**Kick-off: hand rehabilitation robotic glove**

A home-therapy hire firm needs a robotic glove kit for people relearning to use the right hand after a stroke. The table unit passes from patient to patient; each wearer keeps the glove. The firm takes 20,000 kits a year and renews yearly on its return rate, so its own staff must be able to change the battery and the drive with a screwdriver.

**Hand and motion**
- Hands 160 to 180 mm long, 70 to 90 mm wide.
- Straight to closed: at least 140° per finger, summed over its joints, and 90° for the thumb.
- 0.2 N m at each joint, closing and opening; 0.1 kg carried at any fingertip.
- All digits close within 6 s. Each digit also works alone.
- Nothing hard in the palm: patients grip the firm's 67 mm ball.
- The healthy hand can lead the other with no cable between them. Its fist may press with 50 N.
- Forty minutes a day for a year.

**Safety**
- Switched off or without power, the glove lets go within 2 s.
- Mains stays outside the unit. IEC 60601-1-11 applies.

**Unit and glove**
- Unit within 200 x 160 x 85 mm. Unit and glove under 1.1 kg, glove under 200 g.
- The hand can work 0.8 m from the unit. One healthy hand connects and releases the glove; a 20 N tug neither frees it nor reaches the fingers.
- A hand leaning on the unit: 100 N. Parcel shocks: 50 g.
- No louder than 60 dB(A) at 1 m.

**Power**
- 9 V DC through a 5.5 x 2.1 mm plug, from a North American two-blade outlet; 12 W at most in sustained use.
- Two hours of normal exercise on battery.

We have moulding, machining, sheet metal, cutting tables, a sewing room, electronics assembly and plastics welding. Regular suppliers cover castings, extrusions, springs, rubber, motors, cells and fluid parts.

The designer's answer:

## What a weak hand asks for

A fingertip lies about 95 mm from its knuckle, so 0.1 kg there needs 0.98 N x 0.095 m = 0.09 N m. The 0.2 N m for a stiff hand governs, in both directions. Forty minutes a day at 10 s a cycle is about 88,000 cycles a year. The palm must stay soft, so everything stiff goes on the back of the hand.

## What moves the finger

| Option | At the brief's limits | Verdict |
|---|---|---|
| Rigid links and motors on the hand | Five 30 g gearmotors take 150 g of the 200 g, and every pivot must match the wearer's joints | Too heavy, poor fit |
| Cords from motors in the unit | 0.2 N m at 8 mm from the joint is 25 N; one full turn of sheath at friction 0.1 makes it 47 N. Geared motors keep their grip when power fails | Unsafe release |
| Air bellows on the back of each digit | 19 N at 100 kPa; opening a valve releases it | Chosen |

Pressure lengthens the bellows while a woven strip under it keeps its length, so the finger curls. Vacuum opens the hand. Return springs would be simpler, but 0.2 N m of spring leaves only 0.06 N m of closing torque, below the 0.09 N m payload.

## Bellows, strip and torque

The folds measure 19.4 mm over the crests and 13.4 mm at the valleys, with a 0.6 mm wall. Their mean mid-wall diameter of 15.8 mm gives 196 mm²; I count on 190. The axis stands 13.6 mm off the bending line of the cloth.

| Direction | Force | Lever | Torque | Need |
|---|---|---|---|---|
| Closing, 100 kPa | 19 N | 13.6 mm | 0.26 N m | 0.2 |
| Opening from a curl, -60 kPa | 11.4 N | 21.6 mm to the finger's joint | 0.25 N m, about 0.22 after fold stiffness (estimate) | 0.2 |
| Opening near straight | 11.4 N, less the closed folds | 21.6 mm | about 0.11 N m (estimate) | 0.2 |

A 16 mm bellows with equally deep folds gives 12 N on 11.9 mm, or 0.14 N m: too little. Finger roots 29 to 30 mm apart leave little room for more than the 26 mm ears that hold the present size.

One tube per digit would need three lengths. Blown, its crests would stretch by 19.4/13.4 and thin to about 0.4 mm. Moulded, a core bent through 150° would not come out. I mould groups of four folds, each curved by 30°, on a short core: five groups for index, middle and ring, four for the little finger, three for the thumb. One open and one closed shape serve all 22. The price is 22 cemented air joints. Each has a 6.4 mm lap, inside a rigid ring or on the root fitting.

The root fitting's foot runs 24.5 mm along the hand, so the closing torque bears on its heel with 0.26/0.0245 = 11 N.

The strip is cut for a bent finger and gathers by up to 21 mm on a straight one. The fingertip pocket is 26 mm deep; a stall behind it makes 41 mm, so 20 mm still hold while the slack draws out.

## One pump, and a glove that lets go

A pump for each digit would need two reversing valves of its own: ten valves instead of eight, and four more pumps. One pump serves all digits through eight valves: two reverse it, five select digits, one vents. Finger and vent valves are open without power, so a cut supply opens every digit to the air. A pressure sensor ends each stroke, and a relief valve opens at 120 kPa.

Closing takes about 0.3 L of free air. The pump gives 6 L/min free and perhaps 60 ml/s on average against pressure: about 5 s.

## From unit to wrist

Five 5.5 x 3 mm tubes run about 1 m from the wrist to one plug. At 120 kPa the five seals push it out with 12 N; a 20 N tug makes 32 N. Two pinch latches share that on about 9 mm², or 3.6 MPa. A key refuses a reversed plug, which would swap thumb and little finger. The wrist box squeezes each tube by 0.5 mm, so that a tug stops there.

## The table unit

The case is widest at its waist, 19 mm up, and parts there. A separate wall ring carries the air socket; with the top off, the five tubes can still be reached. The pump sits in foam between cradle and clamp. Foam also lies under the battery.

At 50 g the 96 g battery pulls with 47 N. Its ribbed bar sees 564 N mm and 19 MPa; a flat 2.2 mm bar would see 48 MPa, beyond ABS.

Silicone tubes link pump, valves and socket. The pump, battery, rocker and jack leads each have their own kind of header, so none can be swapped. The panel lead has a loop, so the top can be laid aside before it is unplugged.

## The leading hand

A strap holds a radio button in the healthy palm. The closing fist presses it. Four legs land on the board and take the 50 N; a rubber pad passes only a small part to the key.

## Pieces

| Pieces | Material | Process | What it asks of the shape |
|---|---|---|---|
| Base, wall shell, top frame | ABS | Injection moulding | Draft, 2.4 mm walls, slides for side openings |
| Manifold and lid | ABS | Moulded, ultrasonically welded | A 0.4 mm melting ridge |
| Air socket, plug parts, root fittings | ABS | Injection moulding | Barbs formed between jaws or mould halves |
| Saddles, caps, wrist box, clamps, sensor housing | ABS | Injection moulding | Draft and cored soles or bosses |
| Bellows groups | Polyether TPU, 85 Shore A | Moulded on a core, stripped by air | Rounded folds, even wall |
| Glove body, knuckle tabs, mirror strap | Loop-faced neoprene | Die cut, sewn or folded | Flat blanks |
| Back strips, tip panels, thumb tab | Woven polyester | Die cut with a heated rule | Sealed edges, sewing laps |
| Pockets; stalls and bands | Stretch laminate | Drawn; laser cut and folded | Sewing flanges on pockets and stalls |
| Palm straps, thumb web; hook pads, box patch, edge binding | Stretch laminate; hook tape, cloth | Die cut | Flat blanks |
| Lens | PC | Die cut | Flat |
| Key pad, leaflet | Rubber, card | Stamped, die cut | Flat |
| Boards | FR-4 | Surface mount | Screw or peg holes |
| Foam pads, valve sleeves | Foam, silicone | Die cut, sawn tube | Constant section |

Bought: pump, valves, silencer, two-cell pack, the radio button's cell, switch, jack, adapter, O-rings, touch springs, screws, feet, charging lead and ball.

## Assembly and service

Each digit's cloth is sewn while flat, with nothing stiff on it. Its bellows are cemented and leak-tested separately, then tacked on through holes in ears and feet. Valves and manifold are piped on the bench.

For service, peel off four feet, remove four screws and lift the top. The battery lies under the main board, which has four more. Battery bar and pump clamp have two screws each.

## Check against the brief

The model has neither of the changes named below: it still has bellows groups whose folds close on a straight finger, and the 5.5 x 3 mm tubes.

| Target | Verdict |
|---|---|
| 20,000 kits a year | Processes suit it; 440,000 bellows groups a year. Not costed |
| Hand sizes | To be tested; stretch pockets, adjustable straps |
| 140° fingers, 90° thumb | Laid out for 160 to 180° and 102°; to be tested on hands |
| 0.2 N m closing | 0.26 by calculation, before fold stiffness; to be tested at full curl |
| 0.2 N m opening | **Missed near straight**, about 0.11. A strongly spastic hand is beyond this glove. Before release the bellows groups must be reshaped, so that their folds are still open on a straight finger, and tested; this may cost closing torque or fold life |
| 0.1 kg at a fingertip | 0.09 N m needed. Closing has ample margin; opening near straight gives about 0.11, to be tested with the finger's own weight |
| 6 s, each digit alone | About 5 s, to be tested; one valve per digit |
| Soft palm for the ball | Met: cloth only |
| Healthy hand leads; 50 N fist | Radio button; strength to be tested |
| A year's use | To be tested; folds and cemented laps are the risk |
| Release within 2 s | About 1 s estimated, to be tested |
| Mains outside; IEC 60601-1-11 | Met by the wall adapter; standard to be tested |
| 200 x 160 x 85 mm | Met with nothing plugged in: 181 x 143 x 75 over the rocker |
| 1.1 kg; glove 200 g | Estimated 920 g and 170 g without the hose. Its five tubes add about 100 g, which takes the glove past 200 g if they count as part of it; to be weighed. Before release the hire firm must say whether the 200 g includes the hose. If so, 170 + 100 = 270 g is 70 g too much and the five tubes may weigh only 30 g; a bore narrow enough for that would slow both stroke and release, to be tested |
| 0.8 m from the unit | Met, about 1 m of hose |
| One-handed plug, 20 N tug | To be tested, with the tubes' grip in the wrist box |
| 100 N on the panel | To be tested; the 1.6 mm board stiffens the 2 mm top |
| 50 g shocks | Battery bar 19 MPa, where ABS yields at about 40; whole unit to be tested |
| 60 dB(A) | To be tested |
| 9 V inlet, two-blade outlet | Met: 9 V adapter with NEMA 1-15 blades, 5.5 x 2.1 mm plug and jack |
| 12 W sustained | 4.5 W by calculation, to be tested: the inlet feeds only the charger, 9 V x 0.5 A. The 7.4 W average of exercise and its short peaks of about 15 W come from the battery |
| Two hours of exercise | 19.2 Wh / 7.4 W average = 2.6 h by calculation |
| Screwdriver service | Met, but the feet must be peeled off and new ones stuck on |

design.py (build123d, millimetres) builds the pieces and their assembly, and ends with product, the parts list, where each made piece names the folder of its shop programs. Its other words: bodies: what moves as one, the first standing still; joins: how the copies of a body hold; joints: a tree, each at 0 in the pose drawn; holds_by: the pair that keeps a setting, or hand, or load; stops: copies that meet at the end of a range; cables: drawn only; order: each copy with the way it comes from, and how far; show: about six seconds of the product at work; beside: lies by the product; flexes: a piece that bends as the hinge; slings: cloth or cord fast to two bodies; yearly: how many are made in a year; spec: the ratings, loads, sizes and flows of such a product; drives: what moves each axis; tools: tool points with their payload. Part 1 of 3:

FILE: design.py
"""Pneumatic hand rehabilitation glove with its table-top pump unit, mirror strap and accessories."""

import functools
import itertools
import math
from collections import namedtuple

from build123d import *


DRAFT, FINE_DRAFT, SHUT_DRAFT = 1, 0.6, 3.5  # shut: where the halves of a mould meet
COVE = 0.8  # radius of the inside corners of mouldings, and at the roots of their ribs and bosses
ON_FLOOR = (Align.CENTER, Align.CENTER, Align.MIN)
Bend = namedtuple("Bend", "at heading angle radius")  # a point of its middle line, the way to the flap, + folds up

# ---------------------------------------------------------------- the kit on the table: x, y, turn
UNIT_AT, GLOVE_AT, PLUG_AT = (-137, -25, 1), (86, 40, 0), (55, -99, 42)
STRAP_AT, ADAPTER_AT, LEAFLET_AT, BALL_AT = (-221, 173, 3), (-148, 224, 10), (239, 134, 0), (-94, 145, 0)
DC_PLUG_AT, USB_A_AT, USB_MICRO_AT = (-145, 140, 58), (-4, 237, -86), (-12, 218, -120)

# ---------------------------------------------------------------- soft actuators
DIGITS = ("thumb", "index", "middle", "ring", "little")
FINGERS = DIGITS[1:]
GROUPS = {"thumb": 3, "index": 5, "middle": 5, "ring": 5, "little": 4}  # groups of folds
BAND_SEATS = {digit: GROUPS[digit] - 2 for digit in FINGERS}  # the saddle that has the band under it
CURL, CURL_RADIUS = 30, 35  # of one group in the empty, vented glove; the radius of the saddles' soles
CURL_FULL = {"thumb": 34, "index": 36, "middle": 36, "ring": 36, "little": 40}  # of one group in a closed fist, where the hand stops it
ROOTS = {"thumb": (54, 81, -45), "index": (24, 116, 5), "middle": (-5, 124, 9), "ring": (-29, 108, 14), "little": (-50, 86, 18)}
SADDLE_WIDTH, SADDLE_D, SADDLE_LIFT = 7, 19.4, 11.6  # the bellows' axis stands off the cloth by the lift
LEAD_IN, GLUE_GAP = 0.4, 0.05
EARS, SEW_HOLE, EAR_HOLES = (26, 2), 1.4, (11.2, 3)  # of saddles and caps: span, thickness; holes: aside, pitch
SOLE_CORING, FOOT_CORING = (7, 1.6), (2.8, 6.8, 2.9)  # sole: width, depth; foot: across, aside, up
NECK_D, NECK_LAP, NECK_LEAD = 13.4, 6.4, 0.15  # a neck is cemented into the next cuff
FOLDS, CREST_D, VALLEY_D, FOLD_WALL, FOLD_RADIUS, FLANK = 4, SADDLE_D, NECK_D, 0.6, 0.5, 60  # wall and valley
CAP_LENGTH, CAP_NOSE, CAP_WALL, CAP_BORE = 16, 3.5, 2.5, 11.6  # wall and bore
CAP_CORING = (7.6, 3)  # width, depth
ROOT_LENGTH, ROOT_WALL, ROOT_BORE, GATE_SCAR = 3, 2, 10.5, 0.2  # scar: room for the gate on the end of the first cuff
ROOT_FOOT, ROOT_HEEL, ROOT_HOLES = (22, 2.4), (13, -21), [(8.9, 0.5), (4, -18)]  # foot: width, thickness; heel: width, place
BARB_LENGTH, BARB_D, BARB_BEAD, BARB_BORE = 8, 3.6, 4, 1.4  # takes the hose, 3 mm bore, and the silicone tube

# ---------------------------------------------------------------- cloth, measured from the middle of the cuff
CLOTH, NEOPRENE, TAPE, PILE = 1.5, 2, 1, 1  # pile: a hook pad between two flaps
HOOK_PAD, WRIST_PAD_AT, MIRROR_PAD_Y = (25, 25), (32, 36), -3
BOX_PATCH, BOX_PATCH_Y = (25, 44), 13  # glued on the wrist box, and sewn to the glove ahead of it
LAMINATE, SEAM_LAP, LAP_WIDTH, SEAM, BACK_RADIUS = 1, 11, 16, 4, 5  # the cloth of the digits; its laps and seam allowance
TIP_LENGTH, POCKET_MOUTH, POCKET_RADIUS, POCKET_FOOT = 20, -7, 6.5, 1.6
POCKET_WIDTH, POCKET_HEIGHTS = 17, {"finger": 13, "thumb": 18}  # inside, unstretched: 54 and 64 round
STALL_MOUTHS, STALL_FOOT = {"finger": -4.5, "thumb": -5.5}, 1  # a stall's mouth lies behind the last saddle; the radius at its flanges
BAND, BAND_RADIUS, BAND_SPAN = (19, 15), 5, (-8.5, 4)  # inside, unstretched: 59 round
TAB_WIDTH, TAB_LENGTH, TAB_TAIL = 22, 60, 9
FINGER_CREASE, THUMB_CREASE = Bend((0, -42), 150, 20, 10), Bend((-14, 0), 0, 45, 4)
THUMB_TAB_FLAP = [(-17, 3.5), (11, 3.5), (8, -23, 3), (-17, -27)]  # it carries the root fitting
THUMB_TAB_FOOT = [(-17, -31), (1, -33, 4), (14, -30, 4), (15, -48, 5), (-26, -48, 8), (-34, -30, 8), (-27, 3.5, 3)]  # it lies on the back
THUMB_LUG = [(-17, -20), (6, -20, 3), (8, -6, 2), (-17, -6)]  # of the glove's back: it runs up the tab, under the root fitting
THUMB_SIDE, LITTLE_SIDE, SIDE_RADIUS = ((55, 17), (57, 56)), ((-60, 76), (-44, -9)), 6  # the two rolled edges
KNUCKLE_EDGE = (9, -13)  # the back ends under the foot of each finger's root fitting
THUMB_HOLE = ([(34, 56, 5), (27.5, 74)], [(46, 93), (39, 107, 2)])  # the back's edge, before the lug and on to the web
THUMB_FLAP = [(46, 14), (0, 6, 6), (-6, 70, 10), (13, 110, 5), (40, 101, 4), (34, 71, 8), (47, 55)]
WRIST_FLAP = [(-48, 78), (-31, 81, 10), (-14, 62, 20), (10, 52, 14), (38, 68, 18), (62, 46, 22), (55, 16, 12), (-33, -7)]
WEB_AT, WEB = (36, 103, 0), (6, 13)  # the strip between thumb and index finger: width, each leg
BINDING_WIDTH = 4
THUMB_ROOT_AT, THUMB_ROOT, THUMB_ROOT_ROLL = (-1, 69, -28), (29, 52), 3  # the strap's folded end: width, length
THUMB_STRAP = [(-12.5, 8), (-12.5, -22, 40), (-30, -52, 9), (-15, -69, 12), (1, -57, 14), (12.5, -22, 70), (12.5, 8)]
THUMB_PATCH_AT, THUMB_PATCH = (-12, -50, -25), (15, 20)
LITTLE_STRAP_AT, LITTLE_STRAP, LITTLE_RETURN, LITTLE_ROLL, LITTLE_PATCH = (1, 27, 25), (14, 85), 21, 2.9, (10, 12)

# ---------------------------------------------------------------- hose, wrist box and plug
HOSE_D, AIR_PITCH, HOSE_PINCH, THUMB_HOSE = 5.5, 7, 0.5, (30, 56, 8)  # the thumb's tube dips under the back
WRIST_BOX_AT, WRIST_BOX, WRIST_WALL, WRIST_CORNER = (3, 9, 3), (60, 42, 14), 1.6, 4
WRIST_SCOOP, WRIST_SCREWS, WRIST_SEAT = (160, 0.9), (24, (-3.5, 13)), 10.5  # scoop: radius, depth; screws: aside, along
PLUG_GRIP, PLUG_NOSE, PLUG_WALL, PLUG_CORNER = (46, 15, 27), (38, 11.5, 8), 1.6, 4  # across, thick, long
PLUG_TAIL, PLUG_EDGE, PLUG_SCREWS, PLUG_SCREW_SEAT = 7, 3, (18, 9), 3.5  # radii of the grip's corners and edges; screws: aside, from the tail
PLUG_RIBS, PLUG_RIB_PITCH, PLUG_RIB = 5, 4.4, (2.4, 27)
PLUG_KEY, PLUG_PLATE, PLUG_LIP = (2.4, 2, 10.5), (34, 6, 1.8), 1.2  # key of the socket: width, height, off the middle
PLUG_JAWS, NOSE_LEAD, MOUTH_LEAD, LEAD_ANGLE = (0, 4.4), 1.6, 1.2, 30  # jaws: two walls that pinch the hose, from the tail
LATCH, LATCH_SLIT, LATCH_BARB, LATCH_CATCH = (9, 9, 31.5), 1.5, 0.8, 29.4  # tongue: width, root, tip; the barb's height and place
SPIGOT_D, SPIGOT_LENGTH, SEAL_SEAT, SEAL_GROOVE, SEAL_FLANGE, O_RING = 4.8, 6, 3.6, 1.4, 1, (3.5, 1)  # O-ring: bore, cord
COIL = [(103, -87), (89, -112), (62, -124), (28, -113), (7, -86), (6, -54), (23, -27), (49, -19), (77, -29), (96, -50), (100.5, -74),
        (92, -98), (77, -113), (57, -118), (30, -107), (12, -76), (19, -48), (51, -31), (80, -41), (94.5, -71),
        (86.5, -95), (73, -108.5), (55, -112), (32, -101), (18, -72), (27, -49), (52, -39), (77, -47), (88.5, -71), (83, -90), (70, -103)]
THREAD, STITCH_INSET, TIE_WIRE = 0.5, 1.5, 1.2
FLAP_STITCHES, ROOT_STITCHES = [(-50, 73), (-33, 75.5)], 2  # a row across the wrist flap; a row to each side of the thumb strap's seam
COIL_TIE, LEAD_TIES = ((95, -79, -5), 21.5, 28.7), {"adapter": ((-70, 183, 25), 21, 14.5), "usb": ((-36, 233, -65), 11, 10.5)}  # wires: place, width, height
TWIST = [(94, 5, 8), (101, -18, 25), (105, -42, 55), (107, -65, 82)]  # the ribbon turns on edge: x, y, angle

# ---------------------------------------------------------------- case of the pump unit
CASE_W, CASE_D, CASE_CORNER, WALL = 167, 132, 28, 2.4
BOW_FRONT, BOW_BACK, BOW_SIDE = 8.5, 1, 3  # rise of each side between the sharp corners
BASE_Z, WAIST_Z, BAND_Z, TOP_Z = 2.5, 19, 63, 75
SWELL_FOOT, SWELL_WAIST, SWELL_MIDDLE, SWELL_TOP = 3, 5.5, 3.8, -1.2  # beyond the outline at the black band
BASE_EDGE, TOP_EDGE, LENS_INSET, LENS, PLATE = 5, 3.4, 5.4, 1, 2
LIP, LIP_HEIGHT, WAIST_LAND, PLAY, FLOOR_COVE = 1, 2, 1.5, 0.1, 1.6
FLOOR_Z, PLATE_Z = BASE_Z + WALL, TOP_Z - LENS - PLATE
TOWERS = [(side * 68.5, y) for y in (-47, 51) for side in (-1, 1)]
TOWER_D, TOWER_Z, WELL_D, FOOT_D, FOOT_HEIGHT = 10, 54, 6.6, 12, 3
BOSS_D, PILOT, SCREW_HOLE, RIB, STOP = 5.8, 2.35, 3.2, 1.4, 2  # ST2.9 thread-forming screws
SMALL_BOSS_D, SMALL_PILOT, SMALL_HOLE, SMALL_WELL = 4.8, 1.75, 2.5, 4.8  # ST2.2
VENTS, VENT_AT, VENT, VENT_PITCH = 4, (8, 37), (2, 18), 5
JACK_AT, JACK_HOLE, JACK_SEAT, JACK_WALL = (87, 11, 13), 8.2, 10.6, 3.5  # 5.5 x 2.1 jack, M8
ROCKER_AT, ROCKER_HOLE, ROCKER_SEAT, ROCKER_WALL = (87, -8, 12.5), (13.4, 8.6), (15.6, 11), 2  # KCD11 rocker switch
ROCKER_BEZEL, ROCKER_BODY, ROCKER_TABS, ROCKER_PIVOT, ROCKER_TILT = (15, 10.5, 1.5), (13, 8.3, 10), (3.5, 15), 0.5, 20  # tabs: aside, deep
SOCKET_AT, SOCKET_WALL, SOCKET_FIT, SOCKET_BORE = (-88.5, -6, 42), 1.8, 0.2, 5.1  # the bore squeezes the O-ring by 22 %
SOCKET_EAR, SOCKET_SCREW = 2.2, (13, 26)  # screws: behind the mouth, to each side

# ---------------------------------------------------------------- panel
PANEL_X = -35  # the middle of the timer and its keys
TIMER_Y, TIMER_WINDOW = 31, (51, 19.6)  # the whole face of a 0.56 inch four-digit display
KEYS = {"mode": (PANEL_X - 26, -29.5), "plus": (PANEL_X - 9, -35), "minus": (PANEL_X + 9, -35), "start": (PANEL_X + 26, -29.5),
        "power": (PANEL_X, -14), "open": (10, -32.5), "single": (25.5, -32.5), "cycle": (41, -32.5)}
FINGER_KEYS = {"thumb": (63.5, -9.5), "index": (56, 19), "middle": (38, 32), "ring": (20.5, 28), "little": (5, 19)}
BATTERY_MARKS = [(-58 + 4 * k, 44.5) for k in range(5)]
MODE_MARKS = [(PANEL_X + 13 * k, 15) for k in (-1, 0, 1)]
LEVELS, LEVEL_Y, LEVEL_RADIUS, LEVEL_STEP, LEVEL_WINDOW = 8, 3.5, 75, 5.2, (4.6, 1.6)
CHARGE_MARK = (-17, -6.5)
KEY_WINDOW, DOT_WINDOW, MARK_WINDOW = 9, 3.6, 2
SPRING_D, SPRING_WIRE, BAFFLE_BORE, BAFFLE_WALL, BAFFLE_GAP = 10.4, 0.5, 11.2, 1.1, 1.2
BOARD, PANEL_BOARD, PANEL_BOARD_Y, PANEL_TOP_Z = 1.6, (140, 92, 12), 3, 63.4
PANEL_SCREWS, PANEL_PLUG = [(-65, -13), (-65, 33), (60, -30), (60, 36), (8, -12)], (30, 2)

# ---------------------------------------------------------------- inside the unit
VALVES, VALVE_PITCH, VALVE_AT, VALVE = 8, 14, (-37.5, 1, 13.5), (20, 12, 13)  # from the front: vent, five digits, pressure, vacuum
VALVE_HEAD, VALVE_NOZZLE, VALVE_SIDE, VALVE_BORE, VALVE_INTAKE = (10, 7), (3.2, 6), (3.5, 11.5), 1.6, 2
VALVE_YS = [VALVE_AT[1] + VALVE_PITCH * (k - (VALVES - 1) / 2) for k in range(VALVES)]
VALVE_BAR_X, VALVE_BAR_SPAN, VALVE_BAR_RIB, BAR, BAR_WIDTH, BAR_RIB_PITCH = -47.5, 118, 7, 2.2, 14.5, 10.6
SLEEVE_D, SLEEVE_BORE, SLEEVE_LENGTH = 5, 2.5, 12  # the same silicone tube runs to pump and socket
MANIFOLD_X, MANIFOLD, MANIFOLD_WALL, MANIFOLD_SPAN, MANIFOLD_SPIGOT = -13, (9, 110, 10), 1.6, 120, 6.5
WELD_RIDGE = (0.6, 0.4)  # energy director of the lid: base, height
MANIFOLD_TAPS = {"sensor": -49, "relief": -28}
RELIEF, SILENCER = (9, 16), (8, 10)
PUMP_AT, PUMP_HEAD, PUMP_MOTOR, PUMP_NOZZLE = (22, 37, 28), (28, 38), (27.8, 36), (VALVE_PITCH / 2, 12, 8)
PUMP_SHAFT, PUMP_CRANK, PUMP_TABS = 2.3, (10, 5, 1.6), 9  # crank: across, long, throw
FOAM, FOAM_LENGTH, FOAM_SQUEEZE, CLAMP_X, CLAMP_WIDTH, CLAMP_SPAN = 3, 28, 0.8, 40, 22, 45
CRADLE_R = PUMP_MOTOR[0] / 2 + FOAM - FOAM_SQUEEZE
BATTERY_AT, BATTERY, PAD, PAD_SQUEEZE, BATTERY_SPAN, BATTERY_BAR_RIB = (30, -21), (68, 37, 18.6), 2, 0.6, 48, 4.5
BATTERY_TOP_Z = FLOOR_Z + PAD - PAD_SQUEEZE + BATTERY[2]
MAIN_AT, MAIN_BOARD, MAIN_HOLES, VALVE_PLUG_PITCH = (27, -21, 33), (66, 62, 3), (58, 54), 5.6
BUZZER_AT, GRILLE_HOLE, GRILLE_PITCH = (-15.5, 25.5), 1.8, 3.4  # under the board, over a grille in the floor
MAIN_PLUGS = {**{f"valve {k + 1}": (-29.5, VALVE_PLUG_PITCH * (k - (VALVES - 1) / 2)) for k in range(VALVES)},
              "pump": (17, 26.5), "switch": (28.5, 14), "battery": (28.5, 0.5), "jack": (28.7, -13), "panel": (-3, 26.5), "sensor": (-14, -25.5)}

# ---------------------------------------------------------------- mirror strap and accessories
STRAP, STRAP_NEAR_FLAP, STRAP_FAR_FLAP = (39, 101), 62, 74
SENSOR, SENSOR_WALL, SENSOR_CORNER = (33, 64, 10.2), 1.3, 4
SENSOR_BOSSES, SENSOR_SEAT, SENSOR_BOSS_Z = [(0, -26.5), (0, 26.5)], 8.3, 7.1
SENSOR_BOARD, SENSOR_BOARD_AT, SENSOR_PEGS, PEG_D = (29, 33, 1), (0, -7, 3), [(-11, -13), (11, 13)], 2
SENSOR_KEY, SENSOR_KEY_HEIGHT, KEY_TRAVEL, SENSOR_USB = (0, 0), 2.5, 0.15, (8, 9, 3.6)
BUTTON_D, BUTTON_FLANGE, BUTTON_WALL, BUTTON_PROUD, BUTTON_GAP = 13, 15.4, 1.4, 1.2, 0.35  # gap: over the key, more than the tolerances add up to
KEY_PAD, KEY_PAD_SQUEEZE, BUTTON_LEGS = (4, 2), 0.45, (3.1, 4.3, 1.8)  # legs: from, to, thick
SENSOR_CELL, SENSOR_CELL_Y, SENSOR_LEADS = (24, 11, 4.5), 18, [(-1.8, 14), (1.8, 14)]
ADAPTER, ADAPTER_NOSE, ADAPTER_NOSE_X, ADAPTER_RELIEF = (73, 30, 42), (27, 11, 30), -19, (8, 14)
BLADE, BLADE_PITCH = (6.35, 16, 1.5), 12.7  # NEMA 1-15 mains blades
DC_GRIP, DC_TAIL, DC_BARREL, DC_PIN = (9, 23), (6.4, 10), (5.5, 10), 2.1  # 5.5 x 2.1 barrel plug
USB_A_GRIP, USB_A, USB_A_WINDOW = (14.5, 17, 7.5), (12, 11.5, 4.5), (2.5, 2, 6)  # USB-A shell; its latch windows: width, length, pitch
USB_MICRO_GRIP, USB_MICRO = (9.5, 15, 6), (6.9, 6.5, 1.8)  # USB micro-B shell
RELIEF_GROOVES, RELIEF_GROOVE = 3, (1, 0.7)  # of the cord guards: width, depth
BALL_D, BALL_CORE, SPIKES, SPIKE_ROOT, SPIKE_TIP = 67, 54, 150, 5.6, 1.4
LEAFLET = (123, 231, 0.5)


# ================================================================ shared features
def placed(at, z=0):
    return Pos(at[0], at[1], z) * Rot(0, 0, at[2])


def lean(height, draft=DRAFT):
    return abs(height) * math.tan(math.radians(draft))


def cone(d0, d1, z0, z1):
    """A round pin along Z, d0 across at z0 and d1 at z1."""
    with BuildPart() as pin:
        with BuildSketch(Plane.XZ):
            Polygon((0, z0), (d0 / 2, z0), (d1 / 2, z1), (0, z1), align=None)
        revolve(axis=Axis.Z)
    return pin.part


def post(d, root, end):
    """A drafted post or core pin, d across at its free end."""
    return cone(d + 2 * lean(end - root, FINE_DRAFT), d, root, end)


def boss(root, end, d=BOSS_D, pilot=PILOT, depth=20):
    """A screw boss with its cored pilot hole and a lead-in."""
    way = math.copysign(1, end - root)
    depth = min(depth, abs(end - root) - 0.5)
    with BuildPart() as part:
        add(post(d, root, end))
        add(cone(pilot, pilot - 2 * lean(depth, FINE_DRAFT), end, end - way * depth), mode=Mode.SUBTRACT)
        add(cone(pilot + 0.7, pilot - 0.1, end, end - way * 0.4), mode=Mode.SUBTRACT)
    return part.part


def rib(length, width, root, end):
    """A drafted rib, of those sizes at its free edge."""
    grow = 2 * lean(end - root, FINE_DRAFT)
    with BuildPart() as part:
        with BuildSketch(Plane.XY.offset(root)):
            Rectangle(length + grow, width + grow)
        with BuildSketch(Plane.XY.offset(end)):
            Rectangle(length, width)
        loft(ruled=True)
    return part.part


def barb(length=BARB_LENGTH):
    """A hose barb that stands on Z = 0."""
    with BuildPart() as part:
        with BuildSketch(Plane.XZ):
            Polygon((0, -0.5), (BARB_BEAD / 2, -0.5), (BARB_D / 2, length - 3.4), (BARB_BEAD / 2, length - 3), (BARB_D / 2 - 0.1, length), (0, length), align=None)
        revolve(axis=Axis.Z)
    return part.part


def barb_bore(root, end):
    return cone(BARB_BORE + 2 * lean(end - root, FINE_DRAFT), BARB_BORE, root, end)


def tray(size, corner, root, end, inset=0, edge=0):
    """A drafted block with round corners, of that size at root; edge rounds its far face."""
    with BuildPart() as part:
        with BuildSketch(Plane.XY.offset(root)):
            RectangleRounded(size[0] - 2 * inset, size[1] - 2 * inset, corner - inset)
        with BuildSketch(Plane.XY.offset(end)):
            inset += lean(end - root)
            RectangleRounded(size[0] - 2 * inset, size[1] - 2 * inset, corner - inset)
        loft(ruled=True)
        if edge:
            fillet(part.edges().group_by(Axis.Z)[-1 if end > root else 0], edge)
    return part.part


def floor_edges(part, z):
    """The edges of the level faces at that height: their rims, and the roots of the ribs and bosses on them."""
    return part.faces().filter_by(Plane.XY).filter_by_position(Axis.Z, z - 0.01, z + 0.01).edges()


def row(count, pitch):
    return [pitch * (k - (count - 1) / 2) for k in range(count)]


AIR_ROW = [(x, 0) for x in row(len(DIGITS), AIR_PITCH)]
ALONG_X, ALONG_Y = Rot(0, 90, 0), Rot(-90, 0, 0)  # turn Z to +X, to +Y


# ================================================================ cloth: flat blanks and their folds
def outline(corners):
    """A flat blank through its corners (x, y) or (x, y, radius)."""
    with BuildSketch() as blank:
        with BuildLine():
            Polyline([c[:2] for c in corners], close=True)
        make_face()
        for x, y, *radius in corners:
            if radius:
                fillet(blank.vertices().sort_by_distance((x, y, 0))[0], radius[0])
    return blank.face()


def allowance(bend, thickness):
    return math.radians(abs(bend.angle)) * (bend.radius + thickness / 2)


def across(bend):
    """On the middle line of a bend: X along it, Y toward the flap."""
    return Pos(*bend.at) * Rot(0, 0, bend.heading - 90)


def turned(bend, thickness, share=1):
    """Where the flat goes once that share of the bend lies behind it."""
    length = allowance(bend, thickness)
    centre = thickness + bend.radius if bend.angle > 0 else -bend.radius
    swing = Pos(0, -length / 2, centre) * Rot(bend.angle * share, 0, 0) * Pos(0, length * (0.5 - share), -centre)
    return across(bend) * swing * across(bend).inverse()


def folded(corners, thickness, *chains):
    """The flats and rolls of a blank; each chain of bends leads away from the part that stays flat."""
    blank, far, up = outline(corners), 1000, Vector(0, 0, thickness)
    base, stretches = blank, []
    for chain in chains:
        rest, place = blank, Location()
        for bend in chain:
            length, steps = allowance(bend, thickness), 4 + abs(bend.angle) // 15
            before, after = (across(bend) * Pos(0, way * (length + far) / 2) * Face.make_rect(far, far) for way in (-1, 1))
            if rest is blank:
                base = (base & before).face()
            else:
                stretches.append(place * Solid.extrude((rest & before).face(), up))
            ribs = []
            for k in range(steps + 1):
                line = across(bend) * Pos(0, length * (k / steps - 0.5)) * Edge.make_line((-far, 0), (far, 0))
                rib = Face.extrude(blank.intersect(line).edges()[0], up)
                ribs.append(place * turned(bend, thickness, k / steps) * rib.outer_wire())
            stretches.append(Solid.make_loft(ribs))
            rest, place = (rest & after).face(), place * turned(bend, thickness)
        stretches.append(place * Solid.extrude(rest, up))
    return [Solid.extrude(base, up), *stretches]


def sewn_panel(corners, thickness, *chains):
    with BuildPart() as panel:
        for stretch in folded(corners, thickness, *chains):
            add(stretch)
    return panel.part


def oblong(size, radius, start=None):
    (width, length), start = size[:2], -size[1] / 2 if start is None else start
    return [(-width / 2, start, radius), (width / 2, start, radius), (width / 2, start + length, radius), (-width / 2, start + length, radius)]


# ================================================================ digits: X across, Y to the tip, Z to the finger; a saddle's sole on Z = 0
def arc(radius, angle):
    return Pos(0, 0, radius) * Rot(angle, 0, 0) * Pos(0, 0, -radius)


HALF_CURL = math.tan(math.radians(CURL / 2))
NEXT_SEAT = arc(CURL_RADIUS, CURL)
HINGE = Pos(0, (CURL_RADIUS - 2 * LAMINATE) * HALF_CURL, 2 * LAMINATE)  # the empty glove bends here, between two saddles
BORE = Pos(0, 0, -SADDLE_LIFT) * ALONG_Y  # Z along the bellows, Y away from the cloth
INNER_PLY, SKIN = Pos(0, 0, LAMINATE), Pos(0, 0, 2 * LAMINATE)

# The back strip is woven polyester and does not stretch: it ties the cap to the root fitting, so that the bellows can grow only by bending it.
# It is cut to the back of the bent finger and gathers by up to 21 mm on a straight one; pocket and stall, 41 mm deep, stay on while it draws taut
BACK_WIDTH = POCKET_WIDTH + 2 * (LAMINATE + SEAM)
BACK_ROLL = Bend((0, 0), 90, CURL, BACK_RADIUS)
BACK_FLAT = CURL_RADIUS * HALF_CURL - (BACK_RADIUS + LAMINATE) * HALF_CURL
BACK_START = BACK_FLAT + LAMINATE / math.tan(math.radians(CURL))
BACK_END = BACK_START + allowance(BACK_ROLL, LAMINATE) + BACK_FLAT - LAMINATE / math.sin(math.radians(CURL))
KNUCKLE = BACK_ROLL._replace(at=(0, BACK_START + allowance(BACK_ROLL, LAMINATE) / 2))
BACK_EDGE = [(BACK_WIDTH / 2, -SEAM_LAP / 2, 1), (BACK_WIDTH / 2, BACK_START - 0.1), (LAP_WIDTH / 2, BACK_END - SADDLE_WIDTH / 2), (LAP_WIDTH / 2, BACK_END + SEAM_LAP / 2, 1)]
BACK_BLANK = [*BACK_EDGE, *((-x, *rest) for x, *rest in reversed(BACK_EDGE))]
TAB_BLANK = [(-TAB_WIDTH / 2, SADDLE_WIDTH / 2), (-TAB_TAIL / 2, -TAB_LENGTH, 3), (TAB_TAIL / 2, -TAB_LENGTH, 3), (TAB_WIDTH / 2, SADDLE_WIDTH / 2)]


def make_finger_back():
    """It laps the panel before and the one after under the saddles, and each lap is sewn flat across its whole width."""
    return sewn_panel(BACK_BLANK, LAMINATE, [KNUCKLE])


def tip_blank(grow, start=POCKET_MOUTH):
    """The outline of the room for a fingertip, grown all round but at its mouth."""
    half, end = POCKET_WIDTH / 2 + grow, TIP_LENGTH - LAMINATE + grow
    return [(-half, start), (half, start), (half, end, half - 1.5), (-half, end, half - 1.5)]


def make_tip_panel():
    return sewn_panel(tip_blank(LAMINATE + SEAM), LAMINATE)


def make_knuckle_tab():
    return sewn_panel(TAB_BLANK, NEOPRENE, [FINGER_CREASE])


def make_thumb_tab():
    """Stiff polyester webbing. Its foot is sewn all round to the glove's back, beside the root fitting and behind it, in line with the bellows' pull."""
    with BuildPart() as tab:
        add(sewn_panel(THUMB_TAB_FLAP, NEOPRENE, [THUMB_CREASE]))
        add(sewn_panel([THUMB_TAB_FLAP[-1], *THUMB_TAB_FOOT, THUMB_TAB_FLAP[0]], NEOPRENE))
    return tab.part


def thimble(size, grow, start=POCKET_MOUTH):
    """The shape of a fingertip on a plinth, which its pocket is stretched over."""
    with BuildPart() as pad:
        extrude(outline(tip_blank(grow, start)), POCKET_HEIGHTS[size] + grow, dir=(0, 0, 1))
        fillet(pad.edges().group_by(Axis.Z)[-1].sort_by(Axis.Y)[1:], POCKET_RADIUS + grow)
        extrude(Pos(0, 0, grow) * outline(tip_blank(SEAM + grow, start)), SEAM, dir=(0, 0, -1))
        flange = pad.faces().filter_by(Plane.XY).sort_by(Axis.Z)[1]
        fillet(flange.edges() & pad.faces().filter_by(lambda face: face.bounding_box().max.Z > grow + 1 and face.center().Y > start + 1).edges(), POCKET_FOOT - grow)
    return pad.part


def make_tip_pocket(size="finger"):
    """Stretch laminate. Its flange is the seam allowance, sewn flat on the bare tip panel."""
    with BuildPart() as pocket:
        add(thimble(size, LAMINATE))
        split(bisect_by=Plane.XY)
        add(thimble(size, 0, -SEAM_LAP), mode=Mode.SUBTRACT)
    return pocket.part


def make_thumb_pocket():
    return make_tip_pocket("thumb")


def stall_pattern(size):
    """The blank of a stall, its crown flat, and the bends down to each flange. The front edge is cut to meet the pocket's mouth."""
    height, slope, mouth = POCKET_HEIGHTS[size], math.tan(math.radians(CURL)), (SKIN.inverse() * NEXT_SEAT * SKIN * Pos(0, POCKET_MOUTH)).position
    shoulder, foot = Bend((0, 0), 0, 90, POCKET_RADIUS), Bend((0, 0), 0, -90, STALL_FOOT)
    widths = (POCKET_WIDTH / 2 - POCKET_RADIUS, allowance(shoulder, LAMINATE), height - POCKET_RADIUS - STALL_FOOT - LAMINATE, allowance(foot, LAMINATE), SEAM - STALL_FOOT)
    crown, side, sole, flange, edge = itertools.accumulate(widths)
    top, low = (mouth.Y - (z - mouth.Z) * slope for z in (height + LAMINATE, LAMINATE))
    knee = side - POCKET_RADIUS - LAMINATE / 2
    half = [(edge, STALL_MOUTHS[size], 1), (edge, low), (knee + height, low, 2), (knee, top, 2 * POCKET_RADIUS)]
    chains = [[bend._replace(at=(way * x, 0), heading=90 - way * 90) for bend, x in ((shoulder, (crown + side) / 2), (foot, (sole + flange) / 2))] for way in (-1, 1)]
    return [*half, *((-x, *rest) for x, *rest in reversed(half))], chains


def make_finger_stall(size="finger"):
    """Stretch laminate. It carries the pocket on over the middle bone: butt-seamed to its mouth with a zigzag, and sewn down by the same flanges."""
    blank, chains = stall_pattern(size)
    return sewn_panel(blank, LAMINATE, *chains)


def make_thumb_stall():
    return make_finger_stall("thumb")


def band_pattern():
    """The blank of a band, and the bends that bring each of its ends round to the middle of the finger's back."""
    (width, height), corner = BAND, Bend((0, 0), 0, 90, BAND_RADIUS)
    roll, flat = allowance(corner, LAMINATE), width / 2 - BAND_RADIUS
    first, second = flat + roll / 2, flat + 1.5 * roll + height - 2 * BAND_RADIUS
    chains = [[corner._replace(at=(side * x, 0), heading=90 - side * 90) for x in (first, second)] for side in (-1, 1)]
    return oblong((2 * (second + roll / 2 + flat) - 0.5, BAND_SPAN[1] - BAND_SPAN[0]), 0.5), chains


def make_finger_band():
    """A loop of stretch laminate round the middle of the finger, which holds the bellows down on it."""
    blank, chains = band_pattern()
    return sewn_panel(blank, LAMINATE, *chains)


FAN_RADIUS = CURL_RADIUS - SADDLE_WIDTH / 2 / HALF_CURL
CUFF_D, NECK_END = NECK_D + 2 * FOLD_WALL + GLUE_GAP, NECK_LAP / 2


def fold_turn(share, d, out, inset, angles):
    """Rings round a crest (out 1) or a valley (-1) of diameter d, at that share of the group's curl."""
    place, radius = Pos(0, SADDLE_WIDTH / 2) * arc(FAN_RADIUS, share * CURL) * BORE, FOLD_RADIUS + out * (FOLD_WALL / 2 - inset)
    return [place * Pos(0, 0, radius * math.sin(a)) * Wire.make_circle(d / 2 - inset - out * radius * (1 - math.cos(a))) for a in map(math.radians, angles)]


def folds(inset, past=0, closed=True):
    """One group of folds from its cuff to its neck, less inset all round; it runs past its open ends. Crests and valleys are round."""
    first, last = fold_turn(0, CUFF_D, -1, inset, (0, FLANK / 2, FLANK)), fold_turn(1, NECK_D, -1, inset, (-FLANK, -FLANK / 2, 0))
    turns = [fold_turn(k / FOLDS / 2, *((CREST_D, 1) if k % 2 else (VALLEY_D, -1)), inset, (-FLANK, 0, FLANK)) for k in range(1, 2 * FOLDS)]
    reach, nose = (NECK_END - inset, NECK_LEAD) if closed else (NECK_END + past, 0)
    end = [NEXT_SEAT * Pos(0, reach - back) * BORE * Wire.make_circle(NECK_D / 2 - inset - less) for back, less in ((LEAD_IN, 0), (0, nose))]
    runs = [[Pos(0, -NECK_END - past) * BORE * Wire.make_circle(CUFF_D / 2 - inset)], first, *turns, last, end]
    with BuildPart() as group:
        add([Solid.make_loft(rings) for rings in (*runs[1:], *([a[-1], b[0]] for a, b in itertools.pairwise(runs)))])
    return group.part


def make_bellows(closed=False):
    """Moulded on a core, so that the crests have the full wall and the cuff's bore is tooled. Air strips it off, stretching the valleys by 49 %.
    Each neck is solvent-cemented into the next cuff, inside a saddle's ring, which backs the lap."""
    with BuildPart() as bellows:
        add(folds(0))
        add(folds(FOLD_WALL, 1, closed), mode=Mode.SUBTRACT)
    return bellows.part


def make_bellows_tip():
    """The last group of a digit, closed at its end."""
    return make_bellows(closed=True)


def arch(y=0, sole=-LAMINATE):
    """The section of saddles, caps and root fittings: round over the bellows, square on the cloth."""
    with BuildSketch() as section:
        Circle(SADDLE_D / 2)
        Rectangle(SADDLE_D, SADDLE_LIFT - sole, align=(Align.CENTER, Align.MAX))
    return BORE * Pos(0, 0, y) * section.face()


def sew_holes(spots, depth, sole=0, out=0):
    """Square to the cloth, for the long needle of a button-sewing machine."""
    return [Pos(side * x, y) * post(SEW_HOLE, out - sole, -sole - depth) for x, y in spots for side in (-1, 1)]


def foot_coring(mouth, end):
    d, x, z = FOOT_CORING
    return [Pos(side * x, 0, -z) * ALONG_Y * post(d, mouth, end) for side in (-1, 1)]


def neck_seat(d, mouth, end):
    bore = d + 2 * GLUE_GAP
    return [BORE * post(bore, mouth, end), BORE * cone(bore + 2 * LEAD_IN, bore, mouth, mouth + math.copysign(LEAD_IN, end - mouth))]


def lap_seat(mouth, end):
    """A channel in the sole for the outer ply of a lap; the two rails beside it stand on the inner ply."""
    return INNER_PLY * ALONG_Y * rib(LAP_WIDTH + 0.6, 2 * LAMINATE, mouth, end)


def tack_holes(out=0):
    """The needle passes through the ears into the seam allowance, outside the pocket."""
    aside, pitch = EAR_HOLES
    return sew_holes([(aside, y) for y in row(2, pitch)], EARS[1] + 0.2, -LAMINATE, out)


def ears(y=0):
    with BuildSketch(Plane.XZ.offset(-y)) as section:
        with Locations((0, LAMINATE - EARS[1] / 2)):
            Rectangle(*EARS)
    return section.sketch


def make_saddle():
    """A closed ring. It is cemented over a cuff, in a jig that lines up the soles, before the tube is joined;
    the folds beside it keep it in place, and its ears are tacked to the cloth."""
    half, (width, depth) = SADDLE_WIDTH / 2, SOLE_CORING
    with BuildPart() as saddle:
        for section in (arch(), ears()):
            extrude(section, half, both=True, taper=FINE_DRAFT)
        for mouth in (-half, half):
            add([*neck_seat(CUFF_D, mouth, 0), *foot_coring(mouth, 0), lap_seat(mouth, 0), ALONG_Y * rib(width, 2 * depth, mouth, 0)], mode=Mode.SUBTRACT)
        add(tack_holes(), mode=Mode.SUBTRACT)
    return saddle.part


CAP_MOUTH = -SADDLE_WIDTH / 2
CAP_FLOOR = CAP_MOUTH + CAP_LENGTH - CAP_WALL


def cap_lap_seat():
    """The cap's channel for the last lap widens toward its mouth, so that the core shuts on the cavity at a slant."""
    with BuildPart() as channel:
        for y in (CAP_MOUTH, CAP_FLOOR):
            sink, grow = lean(CAP_FLOOR - y, FINE_DRAFT), lean(CAP_FLOOR - y, SHUT_DRAFT)
            with BuildSketch(Plane.XZ.offset(-y)):
                with Locations((0, -sink)):
                    Rectangle(LAP_WIDTH + 2 * grow, 2 * LAMINATE + sink + grow, align=(Align.CENTER, Align.MIN))
        loft(ruled=True)
    return channel.part


def cap_coring():
    width, depth = CAP_CORING
    return [*foot_coring(CAP_MOUTH, CAP_FLOOR), ALONG_Y * rib(width, 2 * depth, CAP_MOUTH, CAP_FLOOR), cap_lap_seat()]


def make_tip_cap():
    """The closed end of the tube bears on its shoulder; its two ears are tacked to the finished pocket's flange."""
    with BuildPart() as cap:
        extrude(arch(CAP_MOUTH), CAP_LENGTH, taper=FINE_DRAFT)
        fillet(cap.edges().group_by(Axis.Y)[-1].sort_by(Axis.Z)[:-1], CAP_NOSE)
        extrude(ears(CAP_MOUTH), -SADDLE_WIDTH, taper=FINE_DRAFT)
        add([*neck_seat(NECK_D, CAP_MOUTH, NECK_END), BORE * post(CAP_BORE, CAP_MOUTH, CAP_FLOOR)], mode=Mode.SUBTRACT)
        add([*cap_coring(), *tack_holes()], mode=Mode.SUBTRACT)
    return cap.part


ROOT_FRONT, ROOT_SOLE = -NECK_END - GATE_SCAR, NEOPRENE - LAMINATE
ROOT_BACK = ROOT_FRONT - ROOT_LENGTH


def root_holes(out=0):
    return sew_holes(ROOT_HOLES, ROOT_FOOT[1] + 0.2, ROOT_SOLE, out)


def make_root_fitting():
    """The first cuff is glued over its spigot. Its foot reaches back behind the knuckle, where it bears on the hand, and is sewn at toe and heel."""
    (width, thickness), (heel, back), seat = ROOT_FOOT, ROOT_HEEL, NECK_D
    spigot = seat - 2 * lean(NECK_LAP, FINE_DRAFT)
    with BuildPart() as root:
        extrude(arch(ROOT_FRONT, ROOT_SOLE), -ROOT_LENGTH, taper=FINE_DRAFT)
        for end, narrow in ((SADDLE_WIDTH / 2, width - 0.2), (back, heel)):
            for y, across_foot in ((ROOT_FRONT, width), (end, narrow)):
                with BuildSketch(Plane.XZ.offset(-y)):
                    with Locations((0, -ROOT_SOLE - thickness / 2)):
                        Rectangle(across_foot, thickness - 2 * lean(y - ROOT_FRONT, FINE_DRAFT))
            loft(ruled=True)
        add([BORE * cone(seat, spigot, ROOT_FRONT, NECK_END - LEAD_IN), BORE * cone(spigot, spigot - 2 * LEAD_IN, NECK_END - LEAD_IN, NECK_END)])
        add(BORE * Pos(0, 0, ROOT_BACK) * Rot(180, 0, 0) * barb())
        add([BORE * post(ROOT_BORE, NECK_END, ROOT_BACK + ROOT_WALL), BORE * barb_bore(ROOT_FRONT, ROOT_BACK - BARB_LENGTH), *root_holes()], mode=Mode.SUBTRACT)
    return root.part


# ================================================================ glove body and straps
def side_roll(ends, radius):
    """The bend that turns a flap right over, so that its roll ends on the line through ends; the cloth lies to its left."""
    a, b = (Vector(*end) for end in ends)
    heading = math.degrees(math.atan2(b.Y - a.Y, b.X - a.X)) - 90
    bend = Bend((0, 0), heading, 180, radius)
    return bend._replace(at=tuple((a + b) / 2 + Vector(allowance(bend, NEOPRENE) / 2 - radius - NEOPRENE, 0).rotate(Axis.Z, heading))[:2])


def opened(corners, bend):
    """Where the corners of a turned-over flap lie in the flat."""
    flip = across(bend) * Rot(180, 0, 0) * across(bend).inverse()
    return [(*tuple((flip * Pos(x, y)).position)[:2], *radius) for x, y, *radius in corners]


THUMB_ROLL, WRIST_ROLL = side_roll(THUMB_SIDE, SIDE_RADIUS), side_roll(LITTLE_SIDE, SIDE_RADIUS + (NEOPRENE + PILE) / 2)
KNUCKLE_LINE = [tuple((placed(ROOTS[digit]) * Pos(side * KNUCKLE_EDGE[0], KNUCKLE_EDGE[1])).position)[:2]
                for digit in FINGERS for side in (1, 0 if digit == "little" else -1)]
THUMB_TAB_PLACE = placed(ROOTS["thumb"]) * Pos(-turned(THUMB_CREASE, NEOPRENE).position.X, 0)
LUG_BLANK = [(*tuple((THUMB_TAB_PLACE * Pos(x, y)).position)[:2], *radius) for x, y, *radius in THUMB_LUG]
LUG_CREASE = Bend(tuple((THUMB_TAB_PLACE * Pos(THUMB_CREASE.at[0] - math.radians(THUMB_CREASE.angle) * NEOPRENE / 2, 0)).position)[:2],
                  ROOTS["thumb"][2], THUMB_CREASE.angle, THUMB_CREASE.radius - NEOPRENE)
BACK_Z = WRIST_BOX[2]
THUMB_FLAP_Z = BACK_Z + 2 * (NEOPRENE + SIDE_RADIUS)  # the upper faces of the two flaps
WRIST_FLAP_Z = THUMB_FLAP_Z + PILE + NEOPRENE


def glove_blank(lug):
    return [*opened(WRIST_FLAP, WRIST_ROLL), WRIST_FLAP[-1], THUMB_FLAP[0], *opened(THUMB_FLAP, THUMB_ROLL), *THUMB_HOLE[0], *lug, *THUMB_HOLE[1], *KNUCKLE_LINE]


def make_glove_body():
    with BuildPart() as body:
        add(sewn_panel(glove_blank([LUG_BLANK[0], LUG_BLANK[-1]]), NEOPRENE, [THUMB_ROLL], [WRIST_ROLL]))
        add(sewn_panel(LUG_BLANK, NEOPRENE, [LUG_CREASE]))
    return body.part


def inset_corners(corners, inset):
    """An open run of corners, moved to its right."""
    points = [Vector(*c[:2]) for c in corners]
    ways = [(b - a).normalized() for a, b in zip(points, points[1:])]
    moved = []
    for corner, point, before, after in zip(corners, points, ways[:1] + ways, ways + ways[-1:]):
        spot = point + (before + after).rotate(Axis.Z, -90) * (inset / (1 + before.dot(after)))
        moved.append((spot.X, spot.Y, *(r + math.copysign(inset, before.cross(after).Z) for r in corner[2:])))
    return moved


BINDING_BLANK = [*WRIST_FLAP, *reversed(inset_corners(WRIST_FLAP, BINDING_WIDTH))]


def make_binding():
    return sewn_panel(BINDING_BLANK, TAPE)


LITTLE_STRAP_Z = WRIST_FLAP_Z + CLOTH  # on its hook patch
# Its root passes between little and ring finger and turns onto the back of the knuckle, so that it draws that side of the glove down
LITTLE_LOOP = Bend((0, LITTLE_STRAP[1]), FINGER_CREASE.heading + ROOTS["ring"][2] - LITTLE_STRAP_AT[2], FINGER_CREASE.angle - 180, LITTLE_ROLL)
LITTLE_STRAP_BLANK = oblong((LITTLE_STRAP[0], LITTLE_STRAP[1] + LITTLE_RETURN), 4, 0)
THUMB_STRAP_Z = LITTLE_STRAP_Z + CLOTH  # it crosses over the other one
THUMB_ROOT_FOLD = THUMB_ROOT[0] / 2 - THUMB_ROOT_ROLL - CLOTH + allowance(Bend(0, 0, 180, THUMB_ROOT_ROLL), CLOTH) / 2
THUMB_ROOT_BLANK = oblong((4 * THUMB_ROOT_FOLD - 1, THUMB_ROOT[1]), 2, 0)
THUMB_ROOT_BENDS = [[Bend((side * THUMB_ROOT_FOLD, THUMB_ROOT[1] / 2), 90 - side * 90, 180, THUMB_ROOT_ROLL)] for side in (-1, 1)]


def make_little_strap():
    return sewn_panel(LITTLE_STRAP_BLANK, CLOTH, [LITTLE_LOOP])


WEB_ROLL = Bend((0, 0), 90, 180, SIDE_RADIUS - CLOTH)
WEB_BLANK = oblong((WEB[0], 2 * WEB[1] + allowance(WEB_ROLL, CLOTH)), 1)


def make_thumb_web():
    """It ties the thumb strap's root to the glove's back, so that the strap draws the glove down between thumb and index finger."""
    return sewn_panel(WEB_BLANK, CLOTH, [WEB_ROLL])


def make_thumb_strap():
    return sewn_panel(THUMB_STRAP, CLOTH)


def make_thumb_strap_root():
    return sewn_panel(THUMB_ROOT_BLANK, CLOTH, *THUMB_ROOT_BENDS)


def make_thumb_patch():
    return sewn_panel(oblong(THUMB_PATCH, 2), THUMB_STRAP_Z - WRIST_FLAP_Z)


def make_little_patch():
    return sewn_panel(oblong(LITTLE_PATCH, 2), CLOTH)


def make_box_patch():
    return sewn_panel(oblong(BOX_PATCH, 2), PILE)


def make_hook_pad():
    return sewn_panel(oblong(HOOK_PAD, 2), PILE)


# ================================================================ wrist box: the two halves meet on Z = 0, round the five tubes
WRIST_HALF = WRIST_BOX[2] / 2
WRIST_BOSSES = [(side * WRIST_SCREWS[0], y) for side in (-1, 1) for y in WRIST_SCREWS[1]]


def tube_notches(grow=0):
    """The end walls close round the five tubes and pinch them, so that no pull reaches the root fittings."""
    d = HOSE_D - HOSE_PINCH + grow
    return [Pos(x, 0) * ALONG_Y * cone(d, d, -WRIST_BOX[1], WRIST_BOX[1]) for x, _ in AIR_ROW]


def wrist_shell(inset, way, past=0):
    """The half box that lies on the wrist (way 1) or the outer one (-1), less inset all round."""
    radius, depth = WRIST_SCOOP
    with BuildPart() as shell:
        add(tray(WRIST_BOX, WRIST_CORNER, -way * past, way * (WRIST_HALF - inset), inset, 2.4 - inset))
        if way > 0:
            with BuildSketch(Plane.XZ):
                with Locations((0, WRIST_HALF - depth + radius)):
                    Circle(radius + inset)
            extrude(amount=WRIST_BOX[1], both=True, mode=Mode.SUBTRACT)
    return shell.part


def make_wrist_box():
    seat = WRIST_SEAT - WRIST_HALF
    with BuildPart() as box:
        add(wrist_shell(0, 1))
        add(wrist_shell(WRIST_WALL, 1, 1), mode=Mode.SUBTRACT)
        with Locations(WRIST_BOSSES):
            add(post(SMALL_WELL + 2.2, WRIST_HALF - 1, 0))
            add([post(SMALL_WELL, WRIST_HALF, seat), post(SMALL_HOLE, 0, seat)], mode=Mode.SUBTRACT)
            add(post(SMALL_BOSS_D + 2 * PLAY, 0, 1.5), mode=Mode.SUBTRACT)  # locates on the cover's boss
        add(Pos(0, BOX_PATCH_Y) * tray([size + 0.6 for size in BOX_PATCH], 2, WRIST_HALF, WRIST_HALF - PILE), mode=Mode.SUBTRACT)  # seat of the patch
        add(tube_notches(), mode=Mode.SUBTRACT)
    return box.part


def make_wrist_cover():
    with BuildPart() as cover:
        add(wrist_shell(0, -1))
        add(wrist_shell(WRIST_WALL, -1, 1), mode=Mode.SUBTRACT)
        with Locations(WRIST_BOSSES):
            add(boss(WRIST_WALL - WRIST_HALF - 0.4, 1.5, SMALL_BOSS_D, SMALL_PILOT))
        add(tube_notches(), mode=Mode.SUBTRACT)
    return cover.part


# ================================================================ air plug and socket: X along the five ports, Z the way in
PLUG_FRONT = PLUG_GRIP[2] + PLUG_NOSE[2]
PLUG_SEAT = PLUG_FRONT - PLUG_LIP - PLUG_PLATE[2]
SPIGOT_END = PLUG_FRONT + SPIGOT_LENGTH - PLUG_SEAT
SEAL_AT = SPIGOT_END - SEAL_FLANGE - SEAL_GROOVE / 2
RIBBON_ROW = row(len(DIGITS), HOSE_D)
PLUG_BOSSES = [(side * PLUG_SCREWS[0], -PLUG_SCREWS[1]) for side in (-1, 1)]
HALF_PLUG = ALONG_Y  # a half shell lies on Z = 0 with its nose toward -Y: this sets it on the plug's +Y side


def lead(length):
    return length * math.tan(math.radians(LEAD_ANGLE))


def plug_key(root, end):
    """A rib in the socket: a plug that is the wrong way round butts on its square end."""
    width, height, x = PLUG_KEY
    return Pos(x, PLUG_NOSE[1] / 2 + SOCKET_FIT + 0.5 - height / 2) * rib(width, height + 1, root, end)


def plug_shell(inset, past=0):
    """Half of the plug's outside, less inset all round."""
    (width, thick, length), (nose_width, nose_thick, nose_length) = PLUG_GRIP, PLUG_NOSE
    lip = min(inset, PLUG_LIP)
    with BuildPart() as shell:
        with Locations((0, -length / 2)):
            add(tray((width, length), PLUG_TAIL, -past, thick / 2 - inset, inset, PLUG_EDGE - inset))
        with BuildPart(mode=Mode.PRIVATE) as nose:
            for z in (-past, nose_thick / 2 - inset):
                with BuildSketch(Plane.XY.offset(z)):
                    with Locations((0, lip - PLUG_FRONT + lean(z))):
                        Rectangle(nose_width - 2 * inset - 2 * lean(z), nose_length + PLUG_TAIL, align=(Align.CENTER, Align.MIN))
            loft(ruled=True)
            fillet(nose.edges().filter_by(Axis.Y).group_by(Axis.Z)[-1], PLUG_CORNER - inset)
        add(nose.part)
    return shell.part

def plug_notches(grow=0):
    """Two jaws pinch the hose at the tail; the nose closes round the spigots before their plate, and round the hose on its barbs behind it."""
    stretches = ((RIBBON_ROW, HOSE_D - HOSE_PINCH, -1, PLUG_JAWS[-1] + PLUG_WALL + 0.5), ([x for x, _ in AIR_ROW], HOSE_D + 0.2, PLUG_SEAT - 2 * RIB, PLUG_SEAT),
                 ([x for x, _ in AIR_ROW], SPIGOT_D + 0.4, PLUG_SEAT, PLUG_FRONT + 1))
    return [Pos(x, 0) * ALONG_Y * cone(d + grow, d + grow, -end, -start) for xs, d, start, end in stretches for x in xs]


def plug_half():
    """Finger and thumb pinch the two tongues, and their barbs let go of the socket."""
    (width, root, tip), face, roof = LATCH, PLUG_NOSE[1] / 2, PLUG_GRIP[1] / 2
    with BuildPart() as half:
        add(plug_shell(0))
        with BuildPart(mode=Mode.PRIVATE) as taper:  # the nose's lead-in
            for y, less in ((NOSE_LEAD - PLUG_FRONT, 0), (-PLUG_FRONT, lead(NOSE_LEAD))):
                with BuildSketch(Plane.XZ.offset(-y)):
                    RectangleRounded(PLUG_NOSE[0] + 0.02 - 2 * less, PLUG_NOSE[1] + 0.02 - 2 * less, PLUG_CORNER - less)
            loft(ruled=True)
            with Locations((0, NOSE_LEAD - PLUG_FRONT)):
                Box(2 * PLUG_GRIP[0], 2 * PLUG_FRONT, 2 * PLUG_GRIP[1], align=(Align.CENTER, Align.MIN, Align.CENTER))
        add(taper.part, mode=Mode.INTERSECT)
        with Locations([(0, y - PLUG_GRIP[2] / 2, roof - 0.4) for y in row(PLUG_RIBS, PLUG_RIB_PITCH)]):
            Cylinder(PLUG_RIB[0] / 2, PLUG_RIB[1], rotation=(0, 90, 0))
        with BuildSketch(Plane.YZ):
            Polygon((-LATCH_CATCH, face - 0.1), (-LATCH_CATCH, face + LATCH_BARB), (-LATCH_CATCH - 0.5, face + LATCH_BARB), (-tip, face - 0.1), align=None)
        extrude(amount=width / 2, both=True)
        add(plug_shell(PLUG_WALL, 1), mode=Mode.SUBTRACT)
        with Locations((0, -PLUG_JAWS[-1] - PLUG_WALL / 2)):
            add(rib(RIBBON_ROW[-1] * 2 + HOSE_D + 3, PLUG_WALL - 0.4, roof - 1, 0))
        with Locations([(side * 1.5 * AIR_PITCH, RIB / 2 + PLAY - PLUG_SEAT) for side in (-1, 1)]):
            add(rib(AIR_PITCH - 1, RIB, face - 1, 0))
        with BuildSketch():
            with Locations((0, -root)):
                RectangleRounded(width + 2 * LATCH_SLIT, tip + LATCH_SLIT - root, LATCH_SLIT / 2 - 0.1, align=(Align.CENTER, Align.MAX))
                Rectangle(width, tip - root, align=(Align.CENTER, Align.MAX), mode=Mode.SUBTRACT)
        extrude(amount=PLUG_GRIP[1], mode=Mode.SUBTRACT)
        add(plug_notches(), mode=Mode.SUBTRACT)
    return half.part


def keyway():
    return Pos(PLUG_KEY[2], -PLUG_FRONT) * rib(PLUG_KEY[0] + 4 * SOCKET_FIT, 2 * PLUG_NOSE[2] - 0.4, PLUG_GRIP[1] / 2, PLUG_NOSE[1] / 2 - PLUG_KEY[1])


def make_plug_grip():
    """The half with the screw bosses and the keyway."""
    with BuildPart() as grip:
        add(plug_half())
        with Locations(PLUG_BOSSES):
            add(boss(PLUG_GRIP[1] / 2 - PLUG_WALL + 0.4, -1.5, SMALL_BOSS_D, SMALL_PILOT))
        add(keyway(), mode=Mode.SUBTRACT)
    return grip.part


def make_plug_cover():
    with BuildPart() as cover:
        add(plug_half())
        with Locations(PLUG_BOSSES):
            add(post(SMALL_WELL + 2.2, PLUG_GRIP[1] / 2 - 1, 0))
            add([post(SMALL_WELL, PLUG_GRIP[1] / 2, PLUG_SCREW_SEAT), post(SMALL_HOLE, 0, PLUG_SCREW_SEAT)], mode=Mode.SUBTRACT)
            add(post(SMALL_BOSS_D + 2 * PLAY, 0, 1.5), mode=Mode.SUBTRACT)  # locates on the grip's boss
    return cover.part


def make_plug_core():
    shoulder, flange, end = SEAL_AT - SEAL_GROOVE / 2, SEAL_AT + SEAL_GROOVE / 2, SPIGOT_END
    with BuildPart() as core:
        add(tray(PLUG_PLATE, 2, PLUG_PLATE[2], 0))
        with Locations(AIR_ROW):
            add([post(SPIGOT_D, 1, shoulder), cone(SEAL_SEAT, SEAL_SEAT, shoulder, flange)])
            add([cone(SPIGOT_D, SPIGOT_D, flange, end - LEAD_IN), cone(SPIGOT_D, SPIGOT_D - 2 * LEAD_IN, end - LEAD_IN, end)])
            add(Rot(180, 0, 0) * barb())
            add([barb_bore(-BARB_LENGTH, 0), barb_bore(end, 0)], mode=Mode.SUBTRACT)
    return core.part


SOCKET_MOUTH = (PLUG_NOSE[0] + 2 * (SOCKET_FIT + SOCKET_WALL), PLUG_NOSE[1] + 2 * (SOCKET_FIT + SOCKET_WALL))
SOCKET_CORNER = PLUG_CORNER + SOCKET_FIT + SOCKET_WALL
SOCKET_BACK = PLUG_NOSE[2] + SOCKET_WALL
SOCKET_END = PLUG_NOSE[2] + SPIGOT_LENGTH + 2


def ear_holes(reach):
    behind, aside = SOCKET_SCREW
    return [Pos(side * aside, 0, behind) * ALONG_Y * cone(SCREW_HOLE, SCREW_HOLE, -SOCKET_EAR, reach) for side in (-1, 1)]


def latch_window(side, reach=SOCKET_MOUTH[1]):
    """Where a barb of the plug catches."""
    start, end = LATCH_CATCH - PLUG_GRIP[2] - SOCKET_FIT, LATCH[2] - PLUG_GRIP[2] + 0.5
    with BuildPart() as window:
        with Locations((0, side * (PLUG_NOSE[1] + reach) / 2, start)):
            Box(LATCH[0] + 1, reach, end - start, align=ON_FLOOR)
    return window.part


def make_air_socket():
    aside = SOCKET_SCREW[1]
    with BuildPart() as socket:
        add([tray(SOCKET_MOUTH, SOCKET_CORNER, PLUG_NOSE[2], end) for end in (0, SOCKET_BACK)])
        with Locations(AIR_ROW):
            add(post(AIR_PITCH + 0.6, SOCKET_BACK - 1, SOCKET_END))
        for side in (-1, 1):
            with Locations((side * (aside - 2.5), 0)):
                add(rib(13, SOCKET_EAR, PLUG_NOSE[2], SOCKET_END))
        add(ear_holes(SOCKET_EAR), mode=Mode.SUBTRACT)
        add(tray([size + 2 * lean(PLUG_NOSE[2]) for size in SOCKET_MOUTH], SOCKET_CORNER, 0, PLUG_NOSE[2], SOCKET_WALL), mode=Mode.SUBTRACT)
        for z, inset in ((0, SOCKET_WALL - lean(PLUG_NOSE[2]) - lead(MOUTH_LEAD)), (2 * MOUTH_LEAD, SOCKET_WALL - lean(PLUG_NOSE[2]) + lead(MOUTH_LEAD))):
            with BuildSketch(Plane.XY.offset(z)):
                RectangleRounded(SOCKET_MOUTH[0] - 2 * inset, SOCKET_MOUTH[1] - 2 * inset, SOCKET_CORNER - inset)
        loft(ruled=True, mode=Mode.SUBTRACT)
        add(plug_key(PLUG_NOSE[2] + 0.5, MOUTH_LEAD + 0.3))
        add([latch_window(side) for side in (-1, 1)], mode=Mode.SUBTRACT)
        with Locations(AIR_ROW):
            add(Pos(0, 0, SOCKET_END) * barb())
            add(post(SOCKET_BORE, PLUG_NOSE[2], SOCKET_END - 1.6), mode=Mode.SUBTRACT)
            add(cone(SOCKET_BORE + 1, SOCKET_BORE, PLUG_NOSE[2], PLUG_NOSE[2] + 0.8), mode=Mode.SUBTRACT)
            add(barb_bore(SOCKET_END - 2, SOCKET_END + BARB_LENGTH), mode=Mode.SUBTRACT)
    return socket.part


# ================================================================ case of the pump unit, in the unit's own frame
@functools.cache
def plan(swell):
    """The case's outline, grown by swell: four bowed sides and round corners."""
    x, front, back = CASE_W / 2 - BOW_SIDE, BOW_FRONT - CASE_D / 2, CASE_D / 2 - BOW_BACK
    with BuildSketch() as at_band:
        with BuildLine():
            ThreePointArc((-x, front), (0, -CASE_D / 2), (x, front))
            ThreePointArc((x, front), (CASE_W / 2, (front + back) / 2), (x, back))
            ThreePointArc((x, back), (0, CASE_D / 2), (-x, back))
            ThreePointArc((-x, back), (-CASE_W / 2, (front + back) / 2), (-x, front))
        make_face()
        fillet(at_band.vertices(), CASE_CORNER)
    with BuildSketch() as grown:
        with BuildLine():
            for arc in at_band.edges():
                ThreePointArc([arc @ t + (arc @ t - arc.arc_center).normalized() * swell for t in (0, 0.5, 1)])
        make_face()
    return grown.face()
